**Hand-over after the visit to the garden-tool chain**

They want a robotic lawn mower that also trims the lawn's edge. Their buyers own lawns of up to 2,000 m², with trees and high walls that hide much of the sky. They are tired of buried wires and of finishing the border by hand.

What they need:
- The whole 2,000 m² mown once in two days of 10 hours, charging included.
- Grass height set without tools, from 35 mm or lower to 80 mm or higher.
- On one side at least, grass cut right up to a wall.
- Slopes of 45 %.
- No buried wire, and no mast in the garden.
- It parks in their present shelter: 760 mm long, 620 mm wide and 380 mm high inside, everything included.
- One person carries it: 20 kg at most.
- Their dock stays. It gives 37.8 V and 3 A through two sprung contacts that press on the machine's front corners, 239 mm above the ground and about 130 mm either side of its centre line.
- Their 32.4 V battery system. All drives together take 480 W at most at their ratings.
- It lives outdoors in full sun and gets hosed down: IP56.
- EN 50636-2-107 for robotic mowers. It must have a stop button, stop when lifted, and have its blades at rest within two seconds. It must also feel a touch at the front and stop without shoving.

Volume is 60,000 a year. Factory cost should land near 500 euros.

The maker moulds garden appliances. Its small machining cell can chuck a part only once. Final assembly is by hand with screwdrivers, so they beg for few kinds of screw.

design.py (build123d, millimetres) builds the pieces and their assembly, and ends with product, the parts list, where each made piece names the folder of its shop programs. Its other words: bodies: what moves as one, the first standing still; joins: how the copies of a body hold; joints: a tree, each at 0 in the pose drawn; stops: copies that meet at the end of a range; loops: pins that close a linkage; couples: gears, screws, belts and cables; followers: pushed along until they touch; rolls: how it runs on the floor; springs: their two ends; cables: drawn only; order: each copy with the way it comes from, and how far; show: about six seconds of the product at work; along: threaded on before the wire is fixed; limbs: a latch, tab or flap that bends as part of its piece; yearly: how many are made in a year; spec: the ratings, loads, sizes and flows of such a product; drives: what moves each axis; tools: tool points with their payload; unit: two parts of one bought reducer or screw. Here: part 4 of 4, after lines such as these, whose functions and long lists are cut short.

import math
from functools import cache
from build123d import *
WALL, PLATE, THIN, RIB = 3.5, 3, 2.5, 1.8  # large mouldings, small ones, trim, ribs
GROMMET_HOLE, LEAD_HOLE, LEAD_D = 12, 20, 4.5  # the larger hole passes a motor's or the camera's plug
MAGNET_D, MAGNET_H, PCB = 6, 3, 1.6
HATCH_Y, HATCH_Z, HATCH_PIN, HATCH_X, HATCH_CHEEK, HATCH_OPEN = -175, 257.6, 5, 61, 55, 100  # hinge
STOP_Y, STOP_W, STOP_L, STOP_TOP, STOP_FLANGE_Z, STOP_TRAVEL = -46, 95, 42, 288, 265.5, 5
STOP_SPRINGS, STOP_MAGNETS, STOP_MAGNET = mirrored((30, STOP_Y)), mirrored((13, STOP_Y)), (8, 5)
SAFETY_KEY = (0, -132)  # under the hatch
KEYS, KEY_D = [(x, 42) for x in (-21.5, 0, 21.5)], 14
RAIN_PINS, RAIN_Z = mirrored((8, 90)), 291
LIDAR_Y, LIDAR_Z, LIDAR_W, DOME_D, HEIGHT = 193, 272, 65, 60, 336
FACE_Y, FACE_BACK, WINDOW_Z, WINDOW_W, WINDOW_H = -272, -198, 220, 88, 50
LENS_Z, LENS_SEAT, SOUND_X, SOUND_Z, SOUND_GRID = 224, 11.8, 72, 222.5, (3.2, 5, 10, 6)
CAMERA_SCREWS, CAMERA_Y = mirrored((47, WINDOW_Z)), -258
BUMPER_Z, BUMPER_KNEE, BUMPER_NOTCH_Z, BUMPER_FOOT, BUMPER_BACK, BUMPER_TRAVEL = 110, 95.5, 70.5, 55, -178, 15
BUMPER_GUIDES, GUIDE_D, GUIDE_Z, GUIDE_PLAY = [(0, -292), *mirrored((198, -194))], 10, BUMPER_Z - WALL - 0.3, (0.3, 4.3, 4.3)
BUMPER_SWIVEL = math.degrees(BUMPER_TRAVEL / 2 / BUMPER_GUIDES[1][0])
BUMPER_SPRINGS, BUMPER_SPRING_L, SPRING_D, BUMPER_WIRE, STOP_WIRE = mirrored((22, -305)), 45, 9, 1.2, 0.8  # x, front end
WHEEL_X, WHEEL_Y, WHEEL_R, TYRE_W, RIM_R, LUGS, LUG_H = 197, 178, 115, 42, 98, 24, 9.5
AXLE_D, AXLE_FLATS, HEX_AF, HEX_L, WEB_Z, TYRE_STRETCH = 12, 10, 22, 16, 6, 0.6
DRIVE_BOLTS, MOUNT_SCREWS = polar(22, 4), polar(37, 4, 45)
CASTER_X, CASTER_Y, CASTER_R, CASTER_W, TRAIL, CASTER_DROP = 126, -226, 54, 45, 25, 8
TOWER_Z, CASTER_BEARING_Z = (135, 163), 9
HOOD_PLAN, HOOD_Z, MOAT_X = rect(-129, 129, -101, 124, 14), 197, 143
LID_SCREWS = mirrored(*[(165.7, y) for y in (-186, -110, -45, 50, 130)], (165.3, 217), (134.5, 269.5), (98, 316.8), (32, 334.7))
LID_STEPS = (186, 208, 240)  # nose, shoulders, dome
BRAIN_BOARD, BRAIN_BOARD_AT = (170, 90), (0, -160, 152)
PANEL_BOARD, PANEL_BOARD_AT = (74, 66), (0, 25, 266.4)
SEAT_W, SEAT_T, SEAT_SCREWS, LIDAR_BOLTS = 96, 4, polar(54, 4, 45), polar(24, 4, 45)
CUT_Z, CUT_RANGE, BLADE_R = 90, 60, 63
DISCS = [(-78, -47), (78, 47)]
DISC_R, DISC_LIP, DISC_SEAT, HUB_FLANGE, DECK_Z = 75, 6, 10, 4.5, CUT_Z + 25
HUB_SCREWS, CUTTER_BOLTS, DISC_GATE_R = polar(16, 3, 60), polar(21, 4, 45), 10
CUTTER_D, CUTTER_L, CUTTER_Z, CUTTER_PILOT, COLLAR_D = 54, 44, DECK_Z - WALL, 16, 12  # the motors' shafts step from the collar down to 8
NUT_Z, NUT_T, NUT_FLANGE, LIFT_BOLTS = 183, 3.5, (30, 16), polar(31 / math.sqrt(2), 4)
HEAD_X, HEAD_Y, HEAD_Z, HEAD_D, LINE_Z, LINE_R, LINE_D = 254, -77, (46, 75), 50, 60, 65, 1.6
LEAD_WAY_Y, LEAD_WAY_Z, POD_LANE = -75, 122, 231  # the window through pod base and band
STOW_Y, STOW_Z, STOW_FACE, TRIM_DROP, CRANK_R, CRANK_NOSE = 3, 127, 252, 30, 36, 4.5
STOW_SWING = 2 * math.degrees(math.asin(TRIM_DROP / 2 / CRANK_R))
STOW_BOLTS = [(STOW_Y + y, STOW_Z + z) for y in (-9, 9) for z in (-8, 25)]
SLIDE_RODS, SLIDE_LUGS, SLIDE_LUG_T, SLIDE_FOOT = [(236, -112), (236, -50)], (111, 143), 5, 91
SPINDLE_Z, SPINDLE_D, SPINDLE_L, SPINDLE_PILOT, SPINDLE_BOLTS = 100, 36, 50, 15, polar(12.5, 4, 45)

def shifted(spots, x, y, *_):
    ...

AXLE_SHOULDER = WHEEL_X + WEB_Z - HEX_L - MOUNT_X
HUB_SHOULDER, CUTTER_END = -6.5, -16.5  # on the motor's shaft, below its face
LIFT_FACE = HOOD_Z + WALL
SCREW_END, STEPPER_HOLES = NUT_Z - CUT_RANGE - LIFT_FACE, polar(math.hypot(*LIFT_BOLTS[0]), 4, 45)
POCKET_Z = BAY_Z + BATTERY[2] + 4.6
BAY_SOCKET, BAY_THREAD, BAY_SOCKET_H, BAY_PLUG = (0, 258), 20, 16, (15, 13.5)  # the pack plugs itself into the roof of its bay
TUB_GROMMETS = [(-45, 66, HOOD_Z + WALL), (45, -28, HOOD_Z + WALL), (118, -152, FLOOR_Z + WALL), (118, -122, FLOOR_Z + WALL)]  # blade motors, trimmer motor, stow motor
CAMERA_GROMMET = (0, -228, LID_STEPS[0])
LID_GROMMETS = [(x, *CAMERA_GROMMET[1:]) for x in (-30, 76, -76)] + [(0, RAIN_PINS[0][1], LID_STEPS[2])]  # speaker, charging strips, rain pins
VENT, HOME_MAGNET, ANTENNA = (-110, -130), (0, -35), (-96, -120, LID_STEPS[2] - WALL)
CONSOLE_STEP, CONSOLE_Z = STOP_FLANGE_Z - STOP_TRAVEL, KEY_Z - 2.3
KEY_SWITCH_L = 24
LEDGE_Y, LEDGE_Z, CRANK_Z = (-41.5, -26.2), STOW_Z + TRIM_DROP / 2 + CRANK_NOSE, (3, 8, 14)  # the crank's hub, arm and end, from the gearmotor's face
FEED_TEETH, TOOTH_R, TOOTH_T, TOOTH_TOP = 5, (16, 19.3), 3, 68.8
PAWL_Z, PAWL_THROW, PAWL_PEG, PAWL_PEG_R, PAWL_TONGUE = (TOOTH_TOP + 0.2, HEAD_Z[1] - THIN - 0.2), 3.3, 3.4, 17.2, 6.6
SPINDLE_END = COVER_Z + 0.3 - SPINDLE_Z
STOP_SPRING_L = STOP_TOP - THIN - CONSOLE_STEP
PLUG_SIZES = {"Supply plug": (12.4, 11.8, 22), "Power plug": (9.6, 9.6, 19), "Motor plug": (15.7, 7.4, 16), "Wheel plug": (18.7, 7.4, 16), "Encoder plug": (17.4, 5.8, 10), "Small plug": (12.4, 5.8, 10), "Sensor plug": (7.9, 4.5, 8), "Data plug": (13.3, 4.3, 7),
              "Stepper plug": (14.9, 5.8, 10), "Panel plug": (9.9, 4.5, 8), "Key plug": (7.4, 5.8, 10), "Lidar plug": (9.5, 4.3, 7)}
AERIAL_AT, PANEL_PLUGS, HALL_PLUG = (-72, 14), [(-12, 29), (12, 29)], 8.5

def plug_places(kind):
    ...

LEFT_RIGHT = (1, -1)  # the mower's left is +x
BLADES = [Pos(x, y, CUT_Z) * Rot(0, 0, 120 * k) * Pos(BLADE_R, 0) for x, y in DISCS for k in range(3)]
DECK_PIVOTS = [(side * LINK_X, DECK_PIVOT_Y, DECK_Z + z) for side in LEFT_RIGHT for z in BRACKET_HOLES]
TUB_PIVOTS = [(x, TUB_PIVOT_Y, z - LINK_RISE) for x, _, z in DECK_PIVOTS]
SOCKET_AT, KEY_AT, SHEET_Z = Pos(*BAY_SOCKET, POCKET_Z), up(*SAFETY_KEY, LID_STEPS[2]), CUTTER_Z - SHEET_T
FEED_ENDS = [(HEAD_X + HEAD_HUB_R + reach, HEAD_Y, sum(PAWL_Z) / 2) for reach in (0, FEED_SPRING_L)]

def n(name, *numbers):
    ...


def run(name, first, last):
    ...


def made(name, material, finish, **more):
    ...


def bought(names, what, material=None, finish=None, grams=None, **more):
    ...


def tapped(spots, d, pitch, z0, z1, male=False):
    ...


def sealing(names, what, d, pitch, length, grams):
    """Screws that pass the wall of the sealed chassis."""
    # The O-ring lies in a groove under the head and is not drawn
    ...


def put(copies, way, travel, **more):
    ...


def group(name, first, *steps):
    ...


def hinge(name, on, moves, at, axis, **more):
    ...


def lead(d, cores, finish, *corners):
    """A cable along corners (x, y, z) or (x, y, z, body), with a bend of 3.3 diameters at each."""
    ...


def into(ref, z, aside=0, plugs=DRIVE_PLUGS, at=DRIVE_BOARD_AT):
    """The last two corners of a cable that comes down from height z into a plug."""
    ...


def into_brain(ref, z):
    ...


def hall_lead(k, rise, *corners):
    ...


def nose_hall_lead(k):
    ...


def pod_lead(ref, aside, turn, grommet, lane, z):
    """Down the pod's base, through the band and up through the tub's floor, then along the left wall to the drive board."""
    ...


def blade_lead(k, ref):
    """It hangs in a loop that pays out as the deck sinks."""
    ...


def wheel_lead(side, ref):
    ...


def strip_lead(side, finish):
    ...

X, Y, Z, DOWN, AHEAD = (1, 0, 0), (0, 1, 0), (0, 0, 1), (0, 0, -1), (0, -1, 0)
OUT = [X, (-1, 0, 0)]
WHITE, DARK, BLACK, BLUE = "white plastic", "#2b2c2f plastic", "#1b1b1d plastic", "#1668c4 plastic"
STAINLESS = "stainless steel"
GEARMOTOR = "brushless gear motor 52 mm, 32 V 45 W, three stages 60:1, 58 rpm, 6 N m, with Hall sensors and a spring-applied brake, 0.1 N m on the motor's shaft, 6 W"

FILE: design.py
BLADE_MOTOR = "sealed brushless motor 54 mm, 32 V 100 W, 3000 rpm, with two ball bearings, lip seal and Hall sensors"
TRIMMER_MOTOR = "sealed brushless motor 36 mm, 32 V 60 W, 7500 rpm, with two ball bearings and Hall sensors"
LIFT_MOTOR = "sealed lead screw stepper motor NEMA 17 x 34, 1 A, Tr8 x 2, 80 long, tapped M3 at its end, with nut"
STOW_MOTOR = "sealed worm gear motor 24 V 6 rpm, 1.5 N m, 46 x 32, shaft 6 mm tapped M3, with Hall encoder"
PACK = "lithium-ion battery pack 9S, 32.4 V 3.0 Ah, 30 A, with protection board, fuse, thermistor and keyed 3-way plug"
KEY_SWITCH = "sealed key switch M20x1, on and off, 2 A 48 V; its key comes out when it is off"
CASTER_BEARING = "sealed ball bearing 608-2RS, 8 x 22 x 7"
LIDAR = "360 degree lidar 65 x 65 x 64, 12 V 6 W, with its scanner motor"
CAMERA = "time-of-flight depth camera module, sealed, 5 V 2 W"
PLUG_COPIES = {kind: run(kind, 1, len(plug_places(kind))) for kind in PLUG_SIZES}
BRAIN_PLUG_COPIES = [PLUG_COPIES["Small plug"][-1], PLUG_COPIES["Sensor plug"][-1], *PLUG_COPIES["Data plug"], *PLUG_COPIES["Lidar plug"]]
DRIVE_PLUG_COPIES = [copy for copies in PLUG_COPIES.values() for copy in copies if copy not in BRAIN_PLUG_COPIES]

pieces = {}
for entry in (
    made("Chassis tub", "PP-GF30", BLACK), made("Lid", "PC-ABS", BLACK), made("Main seal", "silicone", "grey rubber"), made("Battery door", "PP-GF30", BLACK), made("Door gasket", "foam", "black foam"),
    made("Shell", "ASA", WHITE), made("Top panel", "ASA", WHITE), made("Hatch", "ASA", WHITE), made("Arch trim", "ASA", DARK), made("Stop button", "ASA", "#d81f2e plastic"),
    made("Key panel", "PC", "#2b2c2f clear plastic"), made("Keypad", "silicone", "#2b2c2f rubber"), made("Rain pin", "stainless steel 304", STAINLESS), made("Cowl", "ASA", DARK),
    made("Lidar ring", "aluminium 6061-T6", "aluminium"), made("Lidar seat", "aluminium A380", "aluminium"), made("Front panel", "ASA", DARK), made("Window", "PC", "glossy black plastic"),
    made("Charging strip", "brass C260", "nickel"), made("Lower band", "PP", "#3a3b3e plastic"), made("Bumper", "ASA", BLACK),
    *[made(f"{name} spring", "stainless steel 304", STAINLESS) for name in ("Bumper", "Stop", "Feed")],
    made("Motor mount", "aluminium A380", "aluminium"), made("Wheel", "PP-GF30", BLACK), made("Tyre", "rubber EPDM", "black rubber"), made("Wheel hex", "sintered stainless steel", STAINLESS), made("Wheel cap", "ASA", "#a9acb0 plastic"),
    made("Caster rod", "stainless steel 304", "blackened steel"), made("Caster half", "PP-GF30", BLACK), made("Stem bush", "acetal (POM)", "dark grey plastic"),
    made("Deck", "PP-GF30", BLACK), made("Motor plate", "aluminium 5052-H32", "aluminium"), made("Blade disc", "PA6-GF30", BLACK), made("Blade guard", "PP-GF30", BLACK),
    made("Link", "stainless steel 304", STAINLESS), made("Link bar", "stainless steel 304", STAINLESS),
    made("Blade hub", "aluminium A380", "aluminium", threads=tapped(HUB_SCREWS, 4, 0.7, 0, HUB_FLANGE)), made("Blade", "stainless steel 420", STAINLESS),
    made("Blade screw", "stainless steel 304", STAINLESS, threads=tapped([(0, 0)], 4, 0.7, -1.2, -7, True)), made("Link bracket", "galvanised steel DX51D", "zinc steel"), made("Link pin", "stainless steel 304", STAINLESS),
    made("Pod base", "PA6-GF30", DARK), made("Pod", "ASA", "#3a3b3e plastic"), made("Pod cheek", "ASA", WHITE), made("Guard", "ASA", BLACK), made("Line knife", "stainless steel 420", STAINLESS),
    made("Stow plate", "PA6-GF30", BLACK), made("Stow crank", "PA6-GF30", BLACK), made("Trimmer carriage", "PA6-GF30", DARK), made("Slide rod", "stainless steel 304", STAINLESS),
    made("Feed pawl", "acetal (POM)", BLACK), made("Trimmer head", "PA6", BLUE), made("Head cover", "PA6", BLUE), made("Spool", "PA6", BLACK),
    made("Heat spreader", "aluminium A380", "aluminium"), made("Bridge sink", "aluminium A380", "aluminium"), *[made(f"{name} board", "FR4", "green board") for name in ("Drive", "Computing", "Panel", "Hall")],
    bought("Lid screw, Door screw, Shell screw, Cowl screw, Face screw, Band screw, Guide screw, Mount screw, Cap screw, Deck screw, Grille screw, Pod screw, Guard screw, Plate screw", "TAPPING 4.2x13", STAINLESS, STAINLESS),
    bought("Base screw", "TAPPING 4.2x16", STAINLESS, STAINLESS), bought("Seat screw", "TAPPING 2.9x13", STAINLESS, STAINLESS), bought("Hall screw", "TAPPING 2.2x6.5", STAINLESS, STAINLESS),
    bought("Nose screw", "TAPPING 4.2x22", STAINLESS, STAINLESS), bought("Camera screw, Magnet screw, Board screw, Panel board screw", "TAPPING 2.9x9.5", STAINLESS, STAINLESS),
    bought("Spreader screw, Sink screw", "TAPPING 2.9x6.5", STAINLESS, STAINLESS), bought("Stow bolt", "ISO7045 M3x6", STAINLESS, STAINLESS),
    # The metric screws, and the blade screws too, come with a locking patch on the thread, which their names leave out
    bought("Lidar bolt, Spindle bolt, End screw", "ISO7045 M3x8", STAINLESS, STAINLESS), bought("Disc screw, Motor bolt, Hub bolt", "ISO7045 M4x8", STAINLESS, STAINLESS), bought("Bracket bolt, Head screw", "ISO7045 M4x12", STAINLESS, STAINLESS),
    bought("Knife screw", "ISO7045 M3x10", STAINLESS, "blackened steel"), bought("Knife nut", "ISO10511 M3", STAINLESS, STAINLESS),
    sealing("Drive bolt, Hood bolt", "screw M4", 4, 0.7, 10, 1.9), sealing("Lift bolt", "screw M3", 3, 0.5, 8, 0.8), sealing("Panel screw", "tapping screw 4.2", 4.2, -1.89, 13, 2.3),
    bought("Axle screw", "ISO7380 M6x16", STAINLESS, STAINLESS),
    bought("Guide washer", "mudguard washer 5.3 x 25 x 1.5", STAINLESS, STAINLESS, 5.5), bought("End washer", "mudguard washer 3.2 x 12 x 1", STAINLESS, STAINLESS, 0.8),
    bought("Axle washer", "large washer ISO7093 M6, 18 x 1.6", STAINLESS, STAINLESS, 2.8),
    bought("Hub washer, Head washer", "large washer ISO7093 M4, 12 x 1", STAINLESS, STAINLESS, 0.8), bought("Blade insert", "INSERT M4x6"), bought("Clinch nut", "CLINCH M4"), bought("Link clip", "DIN6799 7", STAINLESS, STAINLESS),
    bought("Magnet", "MAGNET 6x3"), bought("Stop magnet", "MAGNET 8x5"), bought("Stem magnet", "ring magnet 14 x 8.1 x 3", "neodymium", "nickel", 2.3), bought("Seat ring", "ORING 64x2"),
    bought("Home magnet", "ring magnet 8 x 3.2 x 3", "neodymium", "nickel", 1), bought("Lidar seal, Mount ring", "ORING 56x2"), bought("Lift seal", "ORING 24x2"), bought("Stem washer", "ISO7089 M8", STAINLESS, STAINLESS),
    bought("Cross pin", "slotted spring pin ISO 8752 2.5 x 12, heavy duty, stainless", STAINLESS, STAINLESS, 0.3), bought("Stem cap", "rubber end cap for a 16 mm tube, 22 long", "rubber", "black rubber", 2.2),
    bought("Axle bearing outer, Axle bearing inner", "BEARING 6001"),
    bought("Caster bearing outer", CASTER_BEARING, "steel", "steel", 9), bought("Caster bearing inner", CASTER_BEARING, "steel", "steel", 3),
    bought("Shaft seal", "rotary shaft seal 12 x 28 x 7, type A, nbr, stainless spring", "rubber", "black rubber", 7),  # its lip faces the wheel, so water presses it onto the shaft
    bought("Link bush", "flanged plain bush 8 x 10 x 4, flange 15, plastic", "acetal", "dark grey plastic", 0.3), bought("Hole plug", "snap-in blind grommet for a 32 mm hole", "rubber", "black rubber", 3, flexible=True),
    bought("Stem ring", "push-on retaining clip for an 8 mm shaft, 15 across", STAINLESS, STAINLESS, 0.4), bought("Axle ring", "push-on retaining clip for an 8 mm shaft, 12 across", STAINLESS, STAINLESS, 0.3),
    # A grommet's membrane is pierced by its cables and grips them; it is drawn open
    bought("Grommet", "snap-in membrane grommet for a 12 mm hole, cables to 8 mm", "rubber", "black rubber", 1, flexible=True), bought("Vent", "snap-in membrane vent for a 12 mm hole", "rubber", "black rubber", 1.5, flexible=True),
    bought("Lead grommet", "split snap-in grommet for a 20 mm hole and one 4.5 mm cable", "rubber", "black rubber", 3, flexible=True),  # it goes round its lead once the plug is through
    bought("Battery", PACK, "cells in a plastic case", "#24476b plastic", 800), bought("Battery plug", PACK, "PA6", BLACK, 4),
    bought("Battery socket", "keyed blind-mating panel socket M20x1, 2 x 30 A and one signal pin, sealed", "PA6", BLACK, 12, threads=tapped([(0, 0)], BAY_THREAD, 1, 0, BAY_SOCKET_H, True)),
    bought("Key switch", KEY_SWITCH, "zinc alloy", "nickel", 32, threads=tapped([(0, 0)], BAY_THREAD, 1, 0, KEY_SWITCH_L, True)), bought("Safety key", KEY_SWITCH, "brass and plastic", "#d81f2e plastic", 8),
    bought("Socket seal", "ORING 20x1.5"), bought("Socket nut", "hex lock nut M20x1, 24 across flats, 3 high", "brass", "nickel", 4.7, threads=tapped([(0, 0)], BAY_THREAD, 1, 0, 3)),
    bought("Battery pad", "self-adhesive foam pad 40 x 44 x 5", "foam", "black foam", 1.2),
    bought("Drive gearmotor", GEARMOTOR, "steel", "steel", 1250, threads=tapped(DRIVE_BOLTS, 4, 0.7, 0, -9)),
    bought("Drive shaft", GEARMOTOR, "steel", "steel", 45, threads=tapped([(0, 0)], 6, 1, AXLE_SHOULDER + HEX_L - 0.3, AXLE_SHOULDER - 0.3)),
    bought("Blade motor", BLADE_MOTOR, "steel and copper", "aluminium", 370, threads=tapped(CUTTER_BOLTS, 4, 0.7, 0, 8)),
    bought("Blade rotor", BLADE_MOTOR, "steel", "steel", 170, threads=tapped([(0, 0)], 4, 0.7, CUTTER_END, CUTTER_END + 12)),
    bought("Trimmer motor", TRIMMER_MOTOR, "steel and copper", "black paint", 160, threads=tapped(SPINDLE_BOLTS, 3, 0.5, 0, 6)),
    bought("Trimmer rotor", TRIMMER_MOTOR, "steel", "steel", 85, threads=tapped([(0, 0)], 4, 0.7, SPINDLE_END, SPINDLE_END + 12)),
    bought("Lift motor", LIFT_MOTOR, "laminated steel", "black paint", 215, threads=tapped(STEPPER_HOLES, 3, 0.5, 0, 5.5)),
    bought("Lift screw", LIFT_MOTOR, STAINLESS, "steel", 40, threads=tapped([(0, 0)], 3, 0.5, SCREW_END, SCREW_END + 9)), bought("Lift nut", LIFT_MOTOR, "brass", "brass", 15),
    bought("Stow gearmotor", STOW_MOTOR, "zinc alloy", "zinc alloy", 147, threads=tapped([(STOW_Z - z, y - STOW_Y) for y, z in STOW_BOLTS], 3, 0.5, 0, -5)),
    bought("Stow shaft", STOW_MOTOR, "steel", "steel", 8, threads=tapped([(0, 0)], 3, 0.5, CRANK_Z[2], CRANK_Z[2] - 8)),
    bought("Lidar", LIDAR, "aluminium", "black paint", 225, threads=tapped(LIDAR_BOLTS, 3, 0.5, 0, 6)),
    bought("Lidar dome", LIDAR, "PC", "glossy black plastic", 10), bought("Lidar rotor", LIDAR, "aluminium", "aluminium", 30),
    bought("Depth camera", CAMERA, "aluminium", "#4a4b50 paint", 95), bought("Large lens, Small lens", CAMERA, "glass", "#5d6fae plastic", 0.5),
    bought("Speaker", "waterproof speaker 36 mm, 8 ohm 0.5 W", "steel", "zinc steel", 7), bought("Display", "OLED display module 60 x 26, 3.3 V, I2C, on a pin header", "glass", "glossy black plastic", 14),
    bought("Processor", "AI processor with memory and core supplies in one package, BGA 21 x 21, 5 V 3 W", "epoxy", BLACK, 3), bought("Antenna", "self-adhesive Wi-Fi and Bluetooth antenna 40 x 12", "polyimide", BLACK, 1),
    bought("Trimmer line", "nylon trimmer line 1.6 mm, 3 m", "PA6", BLUE, 7),
    bought("Supply plug", "Mega-Fit 4-way socket with plug, 23 A a contact", "PA6", BLACK, 8), bought("Power plug", "Mini-Fit 4-way socket with plug, 9 A", "PA6", WHITE, 4),
    bought("Motor plug", "Micro-Fit 8-way socket with plug, contacts for 18 AWG, 8.5 A", "PA6", BLACK, 4), bought("Wheel plug", "Micro-Fit 10-way socket with plug, contacts for 18 AWG, 8.5 A", "PA6", BLACK, 5), bought("Encoder plug", "JST XH 6-way socket with plug, 3 A", "PA6", WHITE, 1.4),
    bought("Small plug", "JST XH 4-way socket with plug, 3 A", "PA6", WHITE, 1), bought("Sensor plug", "JST PH 3-way socket with plug, 2 A", "PA6", WHITE, 0.5), bought("Data plug", "JST GH 8-way socket with plug, 1 A", "PA6", WHITE, 0.5),
    bought("Stepper plug", "JST XH 5-way socket with plug, 3 A", "PA6", WHITE, 1.2), bought("Panel plug", "JST PH 4-way socket with plug, 2 A", "PA6", WHITE, 0.6), bought("Key plug", "JST XH 2-way socket with plug, 3 A", "PA6", WHITE, 0.6),
    bought("Lidar plug", "JST GH 5-way socket with plug, 1 A", "PA6", WHITE, 0.4),
):
    pieces.update(entry)

bodies, joints, joins, loops, stops, drives = {"chassis": ["Chassis tub-1"]}, [], [], [], [], []
drive_steps, wheel_steps, caster_steps, cutter_steps, disc_steps, bracket_steps = [], [], [], [], [], []
for k, (side, name) in enumerate(zip(LEFT_RIGHT, ("left", "right")), 1):
    out, pair = OUT[k - 1], (2 * k - 1, 2 * k)
    wheel_copies = [f"{piece}-{k}" for piece in ("Wheel", "Tyre", "Wheel hex", "Axle washer", "Axle screw", "Wheel cap", "Drive shaft", "Axle bearing inner")]
    bodies[f"{name} wheel"] = wheel_copies + run("Cap screw", 5 * k - 4, 5 * k)
    bodies[f"{name} caster"] = [f"Caster rod-{k}", f"Stem magnet-{k}", f"Stem washer-{k}", f"Stem ring-{k}", f"Axle ring-{k}", *n("Cross pin", *pair), *n("Caster bearing inner", *pair)]
    bodies[f"{name} caster wheel"] = n("Caster half", *pair) + n("Caster bearing outer", *pair)
    joints += [hinge(f"{name} wheel", "chassis", f"{name} wheel", (side * WHEEL_X, WHEEL_Y, WHEEL_R), X),
               hinge(f"{name} caster", "chassis", f"{name} caster", (side * CASTER_X, CASTER_Y, TOWER_Z[0]), Z, type="turn-slide", range=[-CASTER_DROP, 0], lifted=True, holds_by="load"),
               hinge(f"{name} caster wheel", f"{name} caster", f"{name} caster wheel", (side * CASTER_X, CASTER_Y + TRAIL, CASTER_R), X)]
    stops += [{"joint": f"{name} caster.slide", "at": at, "between": [f"{piece}-{k}", f"Stem bush-{i}"]} for at, piece, i in zip((0, -CASTER_DROP), ("Stem washer", "Stem ring"), pair)]
    drives.append({"joint": f"{name} wheel", "by": [f"Drive gearmotor-{k}", f"Drive shaft-{k}"], "rated": 6, "peak": 10, "speed": 350})
    joins += [[f"Tyre-{k}", f"Wheel-{k}", "press"], [f"Wheel hex-{k}", f"Wheel-{k}", "press"], [f"Axle bearing outer-{k}", f"Motor mount-{k}", "press"], [f"Shaft seal-{k}", f"Motor mount-{k}", "press"],
              [f"Axle bearing inner-{k}", f"Drive shaft-{k}", "glue"], [f"Stem magnet-{k}", f"Caster rod-{k}", "glue"], [*n("Caster half", *pair), "weld"], [f"Arch trim-{k}", "Shell-1", "glue"],
              [f"Stem ring-{k}", f"Caster rod-{k}", "clamp"], [f"Axle ring-{k}", f"Caster rod-{k}", "clamp"], [f"Stem cap-{k}", "Chassis tub-1", "press"]]
    for i in pair:
        joins += [[f"Stem bush-{i}", "Chassis tub-1", "press"], [f"Cross pin-{i}", f"Caster rod-{k}", "press"], [f"Caster bearing outer-{i}", f"Caster half-{i}", "press"]]
    drive_steps += [group(f"{name} drive", [f"Drive gearmotor-{k}", f"Drive shaft-{k}"], put(f"Motor mount-{k}", out, 45), put(run("Drive bolt", 4 * k - 3, 4 * k), out, 30),
                          put([f"Axle bearing outer-{k}", f"Axle bearing inner-{k}"], out, 40), put(f"Shaft seal-{k}", out, 30), put(f"Mount ring-{k}", OUT[2 - k], 145)),
                    put(f"@{name} drive", out, 155), put(run("Mount screw", 4 * k - 3, 4 * k), out, 30)]
    wheel_steps += [group(f"{name} wheel", f"Wheel-{k}", put(f"Tyre-{k}", out, 50), put(f"Wheel hex-{k}", OUT[2 - k], 35)), put(f"@{name} wheel", out, 60), put(f"Axle washer-{k}", out, 25),
                    put(f"Axle screw-{k}", out, 35), put(f"Wheel cap-{k}", out, 25), put(run("Cap screw", 5 * k - 4, 5 * k), out, 25), put(f"Arch trim-{k}", out, 20)]
    caster_steps += [group(f"{name} caster wheel", f"Caster half-{pair[0]}", put(f"Caster half-{pair[1]}", OUT[1], 15), *[put([f"Caster bearing outer-{i}", f"Caster bearing inner-{i}"], way, 20) for i, way in zip(pair, OUT)]),
                     group(f"{name} caster", f"Caster rod-{k}", put(f"Cross pin-{pair[0]}", X, 14), put(f"Cross pin-{pair[1]}", Y, 14), put(f"@{name} caster wheel", X, 50), put(f"Axle ring-{k}", X, 15), put(f"Stem washer-{k}", Z, 55)),
                     put(f"@{name} caster", DOWN, 130), put(f"Stem ring-{k}", Z, 15), put(f"Stem magnet-{k}", Z, 15), put(f"Stem cap-{k}", Z, 25)]

for k, (name, (x, y)) in enumerate(zip(("front disc", "rear disc"), DISCS), 1):
    three = range(3 * k - 2, 3 * k + 1)
    bodies[name] = [f"{piece}-{k}" for piece in ("Blade rotor", "Blade hub", "Hub washer", "Hub bolt", "Blade disc")] + [copy for piece in ("Disc screw", "Blade insert", "Blade screw") for copy in n(piece, *three)]
    bodies.update({f"blade {i}": [f"Blade-{i}"] for i in three})
    joints += [hinge(name, "deck", name, (x, y, CUTTER_Z), Z), *[hinge(f"blade {i}", name, f"blade {i}", BLADES[i - 1].position, Z) for i in three]]
    drives.append({"joint": name, "by": [f"Blade motor-{k}", f"Blade rotor-{k}"], "rated": 0.32, "peak": 0.5, "speed": 18000})
    joins += [[f"Blade insert-{i}", f"Blade disc-{k}", "press"] for i in three]  # knurled and set in hot
    cutter_steps += [put([f"Blade motor-{k}", f"Blade rotor-{k}"], Z, 75), put(run("Motor bolt", 4 * k - 3, 4 * k), DOWN, 35)]
    disc_steps += [put(f"Blade hub-{k}", DOWN, 30), put(f"Hub washer-{k}", DOWN, 20), put(f"Hub bolt-{k}", DOWN, 25),
                   group(name, f"Blade disc-{k}", put(n("Blade insert", *three), DOWN, 12), put(n("Blade", *three), DOWN, 8), put(n("Blade screw", *three), DOWN, 15)),
                   put(f"@{name}", DOWN, 30), put(n("Disc screw", *three), DOWN, 25), put(f"Blade guard-{k}", DOWN, 20), put(n("Grille screw", *three), DOWN, 20)]

# Two parallelograms guide the deck; the bar joins their upper links. The deck only lies on the lift nut, so the ground can lift it
bodies.update({"upper links": [*n("Link", 2, 4), "Link bar-1"], "left link": ["Link-1"], "right link": ["Link-3"]})
joints[:0] = [hinge("deck lift", "chassis", "lift nut", (0, 0, NUT_Z), Z, type="slide", range=[-CUT_RANGE, 0]),
              hinge("deck shift", "lift nut", "deck", (0, 0, NUT_Z + NUT_T), Y, type="slide", lifts_off=True)]
joins += [["Link bar-1", link, "weld"] for link in n("Link", 2, 4)]
for k, name in enumerate(("left link", "upper links", "right link")):
    joints.append(hinge(name, "chassis", name, TUB_PIVOTS[k], X))
    loops.append({"between": ["deck", name], "at": DECK_PIVOTS[k], "axis": X})
for k in range(1, 5):
    pair = (2 * k - 1, 2 * k)
    joins += [[copy, f"Link bracket-{k}", "press"] for copy in n("Clinch nut", *pair) + n("Link bush", *pair)]
    bracket_steps.append(group(f"bracket {k}", f"Link bracket-{k}", put(n("Clinch nut", *pair), Z if k < 3 else DOWN, 10), put(n("Link bush", *pair), OUT[(k - 1) % 2], 8)))
link_steps = [put("@bracket 1", Z, 20), put("@bracket 2", Z, 20), put(run("Bracket bolt", 1, 4), DOWN, 35), put("@upper links", Z, 50), put("Link-1", X, 12), put("Link-3", OUT[1], 12)]
for k in range(1, 5):
    pair = (2 * k - 1, 2 * k)
    link_steps += [put(f"@bracket {k}", AHEAD, 30)] * (k > 2) + [put(n("Link pin", *pair), OUT[k % 2], 12), put(n("Link clip", *pair), Z, 10)]

bodies.update({
    "deck": ["Deck-1", "Motor plate-1", "Hole plug-1", "Home magnet-1", "Magnet screw-1", *run("Motor bolt", 1, 8), *run("Deck screw", 1, 6), *run("Grille screw", 1, 6),
             *[copy for piece in ("Blade motor", "Blade guard", "Link bracket") for copy in n(piece, 1, 2)],
             *[copy for piece in ("Clinch nut", "Bracket bolt", "Link bush", "Link pin", "Link clip") for copy in run(piece, 1, 4)]],
    "lift nut": ["Lift nut-1"], "lift screw": ["Lift screw-1", "End washer-1", "End screw-1"], "bumper": ["Bumper-1", *n("Magnet", 1, 2)], "stop button": ["Stop button-1", *n("Stop magnet", 1, 2)],
    "hatch": ["Hatch-1"], "safety key": ["Safety key-1"], "lidar rotor": ["Lidar rotor-1"], "stow crank": ["Stow shaft-1", "Stow crank-1", "End washer-2", "End screw-2"],
    "trimmer carriage": ["Trimmer carriage-1", "Trimmer motor-1", "Guard-1", "Line knife-1", "Knife screw-1", "Knife nut-1", *n("Guard screw", 1, 2), *n("Slide rod", 1, 2), *run("Spindle bolt", 1, 4)],
    "trimmer head": ["Trimmer rotor-1", "Trimmer head-1", "Trimmer line-1", "Head cover-1", "Head washer-1", "Head screw-1"], "feed pawl": ["Feed pawl-1"], "spool": ["Spool-1"]})
joints += [
    hinge("lift screw", "chassis", "lift screw", (0, 0, LIFT_FACE), Z),
    hinge("trimmer stow", "chassis", "stow crank", (STOW_FACE, STOW_Y, STOW_Z), X, range=[0, STOW_SWING]),
    hinge("trimmer float", "chassis", "trimmer carriage", (*SLIDE_RODS[0], SLIDE_LUGS[0]), Z, type="slide", range=[-TRIM_DROP, 0]),
    hinge("trimmer spindle", "trimmer carriage", "trimmer head", (HEAD_X, HEAD_Y, SPINDLE_Z), Z), hinge("spool", "trimmer head", "spool", (HEAD_X, HEAD_Y, LINE_Z), Z),
    hinge("line feed", "trimmer head", "feed pawl", FEED_ENDS[1], X, type="slide", range=[-PAWL_THROW, 0]), hinge("lidar scan", "chassis", "lidar rotor", (0, LIDAR_Y, LIDAR_Z + 25), Z),
    hinge("bumper", "chassis", "bumper", (*BUMPER_GUIDES[0], BUMPER_Z), Y, type="turn-slide", about=Z, range={"slide": [0, BUMPER_TRAVEL], "turn": [-BUMPER_SWIVEL, BUMPER_SWIVEL]}, after={"bumper.slide": BUMPER_TRAVEL / 2}),
    hinge("stop", "chassis", "stop button", (0, STOP_Y, STOP_FLANGE_Z), Z, type="slide", range=[-STOP_TRAVEL, 0]), hinge("hatch", "chassis", "hatch", (0, HATCH_Y, HATCH_Z), X, range=[0, HATCH_OPEN]),
    hinge("safety key", "chassis", "safety key", KEY_AT.position, Z, range=[0, 90], holds_by=["Key switch-1", "Safety key-1"])]
followers = [{"joint": "trimmer float", "between": ["Trimmer carriage-1", "Stow crank-1"], "toward": -1}, {"joint": "spool", "between": ["Spool-1", "Feed pawl-1"], "toward": 1, "runs_on": 360 / FEED_TEETH}]
stops += [{"joint": joint, "at": at, "between": pair} for joint, at, *pair in (
    ("deck lift", 0, "Lift nut-1", "Lift motor-1"), ("deck lift", -CUT_RANGE, "Lift nut-1", "End washer-1"), ("bumper.slide", 0, "Bumper-1", "Lower band-1"), ("bumper.slide", BUMPER_TRAVEL, "Bumper-1", "Lower band-1"),
    ("stop", 0, "Stop button-1", "Top panel-1"), ("stop", -STOP_TRAVEL, "Stop button-1", "Lid-1"), ("hatch", 0, "Hatch-1", "Lid-1"), ("hatch", HATCH_OPEN, "Hatch-1", "Lid-1"),
    ("trimmer float", 0, "Trimmer carriage-1", "Pod base-1"), ("trimmer float", -TRIM_DROP, "Slide rod-1", "Pod base-1"), ("line feed", 0, "Feed pawl-1", "Trimmer head-1"), ("line feed", -PAWL_THROW, "Feed pawl-1", "Trimmer head-1"))]
drives += [{"joint": "deck lift", "by": ["Lift motor-1", "Lift screw-1"], "rated": 100, "peak": 150, "speed": 4}, {"joint": "trimmer stow", "by": ["Stow gearmotor-1", "Stow shaft-1"], "rated": 0.8, "peak": 1, "speed": 30},  # as its driver limits the current
           {"joint": "trimmer spindle", "by": ["Trimmer motor-1", "Trimmer rotor-1"], "rated": 0.076, "peak": 0.15, "speed": 45000}, {"joint": "lidar scan", "by": ["Lidar-1", "Lidar rotor-1"], "rated": 0.002, "peak": 0.005, "speed": 3600}]
joins += [[copy, host, "glue"] for copy, host in (
    *[(copy, host) for piece, host in (("Magnet", "Bumper-1"), ("Stop magnet", "Stop button-1")) for copy in n(piece, 1, 2)], ("Key panel-1", "Lid-1"), ("Antenna-1", "Lid-1"), ("Lidar ring-1", "Cowl-1"),
    *[(copy, "Front panel-1") for copy in ("Window-1", "Speaker-1", *n("Charging strip", 1, 2))], ("Pod cheek-1", "Pod-1"), *[(copy, "Battery-1") for copy in n("Battery pad", 1, 2)])]
joins += [[copy, host, "press"] for piece, host in (("Rain pin", "Top panel-1"), ("Slide rod", "Trimmer carriage-1")) for copy in n(piece, 1, 2)]
joins += [[copy, "Drive board-1", "solder"] for copy in DRIVE_PLUG_COPIES] + [[copy, "Computing board-1", "solder"] for copy in [*BRAIN_PLUG_COPIES, "Processor-1"]] + [["Display-1", "Panel board-1", "solder"]]

order = [
    {"put": ["Chassis tub-1"]}, put(n("Stem bush", 1, 3), DOWN, 15), put(n("Stem bush", 2, 4), Z, 15), put([*run("Lead grommet", 1, 4), "Vent-1"], Z, 10),
    group("socket", "Battery socket-1", put("Socket seal-1", Z, 18)), put("@socket", DOWN, 70), put("Socket nut-1", Z, 15), *drive_steps,
    group("stow drive", "Stow plate-1", put(["Stow gearmotor-1", "Stow shaft-1"], OUT[1], 20), put(run("Stow bolt", 1, 4), X, 15)),
    group("carriage", "Trimmer carriage-1", put("Line knife-1", Y, 8), put("Knife nut-1", Y, 8), put("Knife screw-1", AHEAD, 15), put(["Trimmer motor-1", "Trimmer rotor-1"], Z, 70), put(run("Spindle bolt", 1, 4), DOWN, 20)),
    group("pod", "Pod-1", put("Pod cheek-1", X, 20)),
    group("trimmer", "Pod base-1", put("@carriage", X, 50), put(n("Slide rod", 1, 2), Z, 90), put("@stow drive", X, 35), put(run("Plate screw", 1, 3), X, 20), put("Stow crank-1", X, 15), put("End washer-2", X, 8), put("End screw-2", X, 12),
          put("@pod", X, 70), put(n("Pod screw", 1, 2), OUT[1], 55), put("Guard-1", X, 90), put(n("Guard screw", 1, 2), DOWN, 20)),
    group("band", "Lower band-1", put("@trimmer", X, 20), put(run("Base screw", 1, 4), OUT[1], 20)), put("@band", DOWN, 150), put(run("Band screw", 1, 8), DOWN, 25), *caster_steps,
    put("Lift seal-1", Z, 10), put(["Lift motor-1", "Lift screw-1"], Z, 90), put(run("Lift bolt", 1, 4), DOWN, 20),
    *bracket_steps, group("upper links", "Link bar-1", put("Link-2", X, 8), put("Link-4", OUT[1], 8)),
    group("deck", "Deck-1", put("Home magnet-1", Z, 8), put("Magnet screw-1", Z, 15), put("Motor plate-1", DOWN, 35), put(run("Deck screw", 1, 6), DOWN, 40), *cutter_steps, *link_steps), put("@deck", DOWN, 140), put(run("Hood bolt", 1, 4), Z, 15),
    put("Lift nut-1", DOWN, 115), put("End washer-1", DOWN, 45), put("End screw-1", DOWN, 50), put("Hole plug-1", DOWN, 35),  # the motor turns its screw to draw the nut up
    put(run("Hall board", 1, 5), Z, 12), put(run("Hall screw", 1, 5), Z, 12), group("drive board", "Drive board-1", put([*DRIVE_PLUG_COPIES, "Bridge sink-1"], Z, 10), put(run("Sink screw", 1, 4), DOWN, 12)),
    group("computing board", "Computing board-1", put([*BRAIN_PLUG_COPIES, "Processor-1"], Z, 10), put("Heat spreader-1", Z, 12), put(run("Spreader screw", 1, 4), DOWN, 12)),
    put("@drive board", Z, 30), put("@computing board", Z, 30), put(run("Board screw", 1, 10), Z, 15),
    group("panel board", "Panel board-1", put("Display-1", Z, 10)),
    group("lidar", "Lidar seat-1", put("Lidar seal-1", Z, 8), put(["Lidar-1", "Lidar dome-1", "Lidar rotor-1"], Z, 20), put(run("Lidar bolt", 1, 4), DOWN, 15)),
    group("front panel", "Front panel-1", put("Window-1", AHEAD, 10), put(n("Charging strip", 1, 2), AHEAD, 45), put("Speaker-1", Y, 15), put(["Depth camera-1", "Large lens-1", "Small lens-1"], Y, 25), put(n("Camera screw", 1, 2), Y, 15)),
    group("stop button", "Stop button-1", put(n("Stop magnet", 1, 2), DOWN, 10)),
    group("top panel", "Top panel-1", put(n("Rain pin", 1, 2), Z, 18), put("Cowl-1", Z, 30), put(run("Cowl screw", 1, 4), DOWN, 15), put("Lidar ring-1", Z, 8)),
    group("key switch", ["Key switch-1", "Safety key-1"], put("Socket seal-2", DOWN, 26)),
    group("lid", "Lid-1", put([*run("Grommet", 1, 4), "Lead grommet-5"], Z, 10), put("@key switch", Z, 30), put("Socket nut-2", DOWN, 25),
          put(["Keypad-1", "Antenna-1"], DOWN, 15), put("@panel board", DOWN, 30), put(run("Panel board screw", 1, 4), DOWN, 15), put(n("Hall board", 6, 7), DOWN, 12),
          put(n("Hall screw", 6, 7), DOWN, 12), put(["Key panel-1", "Seat ring-1"], Z, 10), put("@lidar", Z, 15), put(run("Seat screw", 1, 4), Z, 15), put("@front panel", Z, 65), put(n("Face screw", 1, 2), Z, 20),
          put(n("Stop spring", 1, 2), Z, 10), put("@stop button", Z, 30), put("Hatch-1", Z, 15), put("@top panel", Z, 80), put(run("Panel screw", 1, 8), DOWN, 25)),

    put("Main seal-1", Z, 10), put("@lid", Z, 80), put(run("Lid screw", 1, len(LID_SCREWS)), Z, 20), put(run("Nose screw", 1, 4), DOWN, 45),
    group("battery", ["Battery-1", "Battery plug-1"], put(n("Battery pad", 1, 2), Z, 8)), put("@battery", DOWN, 70),
    group("door", "Battery door-1", put("Door gasket-1", Z, 15)), put("@door", DOWN, 20), put(run("Door screw", 1, 4), DOWN, 20),
    put("Shell-1", Z, 210), put(run("Shell screw", 1, 6), DOWN, 70),
    group("bumper", "Bumper-1", put(n("Magnet", 1, 2), Z, 8), put(n("Bumper spring", 1, 2), Z, 15)), put("@bumper", DOWN, 90), put(run("Guide washer", 1, 3), DOWN, 10), put(run("Guide screw", 1, 3), DOWN, 20),
    *wheel_steps, *disc_steps,
    group("spool", "Spool-1", {"put": ["Trimmer line-1"], "in_place": "wound"}), group("pawl", "Feed pawl-1", put("Feed spring-1", Z, 8)),
    put("Trimmer head-1", DOWN, 30), put("@pawl", DOWN, 30), put("@spool", DOWN, 25), put("Head cover-1", DOWN, 20), put("Head washer-1", DOWN, 10), put("Head screw-1", DOWN, 20)]

# Supply rails
#   32.4 V, 30 A 58 V blade fuse in a holder: the pack, by its socket in the bay, to J1; 14.7 A with all drives at their rating, 24.6 A at their peaks together
#   32.4 V switched: all drives, through two MOSFETs in series. Each has its own stop sensor, window comparator and latch, so STOP, a lost magnet or a cut lead opens it without software, until a key is pressed
#   32.4 V keyed, 2 A fuse: the key switch, on J19, feeds both step-downs, from the pack or the dock through a diode each, so the dock wakes a mower whose pack has cut out. With the key out, every rail is dead and both MOSFETs are open
#   12 V 1.5 A: gate supplies, and through a load switch and J10 the computing board and the lidar, where further step-downs make 5 V and 3.3 V
#   3.3 V: controller and stop circuit; the Hall boards and the motors' sensors have a branch with a resettable fuse
#   37.8 V 3 A from the dock: the strips feed the pack through J2, a diode, a switch and a shunt; the controller reads their voltage and the pack's thermistor (J20). They are dead off the dock
# Loads, at 80 % efficiency
#   wheel gearmotors, 1.9 A, 3.1 A peak, with Hall sensors: bridges U1, U2 (7 A, sine PWM), J3, J4
#   their brakes, 6 W each to release, then chopped to half the voltage and 1.5 W: U9, also on J3, J4. Either stop latch turns U9 off, and the springs set the brakes
#   blade motors, 3.9 A, 6.1 A peak, with Hall sensors: U3, U4, J5, J6; trimmer motor, 2.3 A, 4.5 A peak: U5, J7
#   after a stop all five bridges brake on the 12 V gate supply: they chop at 5 A, which flows back to the pack through the MOSFETs' diodes, and short the windings only once these draw less.
#   The discs stand in under 2 s, and the wheels' brakes hold the mower on a slope
#   lift stepper, 1 A a coil: U6, U7, J8; stow gearmotor with its encoder, chopped to 24 V and limited to 0.3 A: U8, J9; worm and lead screw hold without a brake
#   Hall boards, linear, 60 mV/mT: bump J12, J13 (11 to 0 mT); lift J14, J15 (2 to 20); deck home J16 (8); stop J17, J18 (11.7 at rest; they trip under 6, and over 15, which is 1.2 of the 5 mm)
#   keys, display and rain pins: panel board, J11; lidar, camera, speaker and antenna: computing board
# The lidar slows the mower to 0.3 m/s near an obstacle; from that speed it stops within the bumper's stroke.
# The lid's leads lie in loops, so it can be held 150 mm above the tub while they are plugged in.
# The Hall boards are varnished, paste lies under both heat sinks, and the small plugs on the Hall and panel boards are not drawn
panel_z, (panel_in, rain_in) = PANEL_BOARD_AT[2], shifted(PANEL_PLUGS, *PANEL_BOARD_AT)
socket_top, key_end, (sense_x, sense_y) = POCKET_Z + BAY_SOCKET_H, LID_STEPS[2] - KEY_SWITCH_L, shifted([(6, 0)], *BAY_SOCKET)[0]
cables = [
    lead(6.5, 2, "red plastic", (*BAY_SOCKET, socket_top), (*BAY_SOCKET, 212), *into("J1", 212)),
    lead(2, 1, "grey plastic", (sense_x, sense_y, socket_top), (sense_x, sense_y, 153), (122, 252, 153), (122, 201, 153), (122, 201, 184), *into("J20", 184)),
    lead(3, 2, "red plastic", (*SAFETY_KEY, key_end), (*SAFETY_KEY, 205), (100, SAFETY_KEY[1], 206), (100, 100, 214), *into("J19", 214)),
    wheel_lead(1, "J3"), wheel_lead(-1, "J4"), blade_lead(0, "J5"), blade_lead(1, "J6"), strip_lead(1, "red plastic"), strip_lead(-1, "black plastic"),
    lead(LEAD_D, 8, "black rubber", *[(HEAD_X + 8, HEAD_Y, z, "trimmer carriage") for z in (SPINDLE_Z + SPINDLE_L, 188)], (POD_LANE, LEAD_WAY_Y - 4, 188), *pod_lead("J7", -4, 160, TUB_GROMMETS[2], MOAT_X, 196)),
    lead(LEAD_D, 6, "black rubber", (247.5, STOW_Y - 9.2, 171), (247.5, -58, 171), (POD_LANE, LEAD_WAY_Y + 4, 155), *pod_lead("J9", 4, 140, TUB_GROMMETS[3], MOAT_X - 5.5, 188)),
    lead(3, 4, "black plastic", (15, 15, 226), (26, 26, 226), *into("J8", 226)), *[nose_hall_lead(k) for k in range(4)],
    hall_lead(4, 18, (-66, HOME_MAGNET[1], 220), *into("J16", 220)),
    *[hall_lead(5 + k, 23, (side * 56, -70, 232), (side * 56, 60, 232), *into(ref, 232)) for k, (side, ref) in enumerate(((1, "J17"), (-1, "J18")))],
    lead(3, 4, "grey plastic", (*panel_in, panel_z), (*panel_in, 228), (-80, 20, 228), (-80, 110, 228), *into("J11", 228)),
    *[lead(1.5, 1, "grey plastic", (x, y, RAIN_Z - 12), (x, y, 266), (x / 6, y, 254), (x / 6, y, 228), (rain_in[0] + x / 6, rain_in[1], 228), (rain_in[0] + x / 6, rain_in[1], panel_z)) for x, y in RAIN_PINS],
    lead(4, 4, "black plastic", *into_brain("J1", 216)[::-1], (-84, -80, 216), *into("J10", 216)),
    lead(4, 5, "blue plastic", (0, LIDAR_Y, LIDAR_Z), (0, LIDAR_Y, 230), (72, 130, 230), (72, -80, 230), *into_brain("J2", 230)),
    lead(LEAD_D, 8, "blue plastic", (0, CAMERA_Y + 12, WINDOW_Z), *[(*CAMERA_GROMMET[:2], z) for z in (WINDOW_Z, 164.5)], (56, -188, 164.5), (56, -160, 196), (0, -165, 196), *into_brain("J3", 196)),
    lead(2, 2, "red plastic", (-SOUND_X, FACE_Y + 8, SOUND_Z), (-SOUND_X, -250, SOUND_Z), *[(*LID_GROMMETS[0][:2], z) for z in (212, 168)], (-56, -196, 168), (-56, -160, 200), (-20, -160, 200), *into_brain("J4", 200)),
    lead(1.2, 2, "black plastic", (*ANTENNA[:2], ANTENNA[2] - 0.4), (*ANTENNA[:2], 215), (-130, -75, 215), (-110, -180, 215), *[(*shifted([AERIAL_AT], *BRAIN_BOARD_AT)[0], z) for z in (190, BRAIN_BOARD_AT[2] + PCB)]),
]

product = {
    "name": "Robotic lawn mower with lidar and edge trimmer", "yearly": 60000,
    "pieces": pieces, "bodies": bodies, "joins": joins, "joints": joints, "loops": loops, "stops": stops, "followers": followers, "drives": drives, "cables": cables, "order": order,
    "couples": [{"follows": "lift screw", "drive": "deck lift", "ratio": -180, "between": ["Lift screw-1", "Lift nut-1"], "unit": True}],
    "springs": [{"copy": f"Bumper spring-{k}", "from": ["bumper", [x, y, BUMPER_Z + SPRING_D / 2 + 0.1]], "to": ["chassis", [x, y + BUMPER_SPRING_L, BUMPER_Z + SPRING_D / 2 + 0.1]]} for k, (x, y) in enumerate(BUMPER_SPRINGS, 1)]
    + [{"copy": f"Stop spring-{k}", "from": ["chassis", [x, y, CONSOLE_STEP]], "to": ["stop button", [x, y, CONSOLE_STEP + STOP_SPRING_L]]} for k, (x, y) in enumerate(STOP_SPRINGS, 1)]
    + [{"copy": "Feed spring-1", "from": ["trimmer head", FEED_ENDS[0]], "to": ["feed pawl", FEED_ENDS[1]]}],
    "limbs": [{"name": f"key {k}", "of": "Keypad-1", "box": [[x - KEY_D / 2, y - KEY_D / 2, -WALL], [x + KEY_D / 2, y + KEY_D / 2, 2 * WALL]], "at": [x, y + KEY_D / 2, CONSOLE_Z - WALL], "axis": X, "range": [0, 5]}
              for k, (x, y) in enumerate(KEYS, 1)],
    "rolls": {"along": AHEAD, "wheels": [["left wheel", "Tyre-1"], ["right wheel", "Tyre-2"], ["left caster wheel", *n("Caster half", 1, 2)], ["right caster wheel", *n("Caster half", 3, 4)]]},
    "tools": [{"on": f"Blade disc-{k}", "at": [x, y, CUT_Z], "payload_kg": 0} for k, (x, y) in enumerate(DISCS, 1)] + [{"on": "Trimmer head-1", "at": [HEAD_X, HEAD_Y, LINE_Z], "payload_kg": 0}],
    "show": [
        {"move": {"deck lift": -50, "front disc": -720, "rear disc": -720, "lidar scan": 720}, "seconds": 1.5},
        {"move": {"roll": 350, "front disc": -2160, "rear disc": -2160, "lidar scan": 1440}, "seconds": 1.5, "steady": True},
        {"move": {"trimmer stow": STOW_SWING, "trimmer spindle": -720, "line feed": -PAWL_THROW, "front disc": -2880, "rear disc": -2880, "lidar scan": 1800}, "seconds": 1},
        {"move": {"roll": 700, "trimmer spindle": -2880, "front disc": -4320, "rear disc": -4320, "lidar scan": 2520}, "seconds": 1.5, "steady": True},
        {"move": {"deck lift": 0, "trimmer stow": 0, "line feed": 0, "lidar scan": 2880}, "seconds": 1}],
    "spec": {"size": [540, 680, HEIGHT], "grams": 18000, "volts": 32.4, "watts": 480, "ip": 56},
}
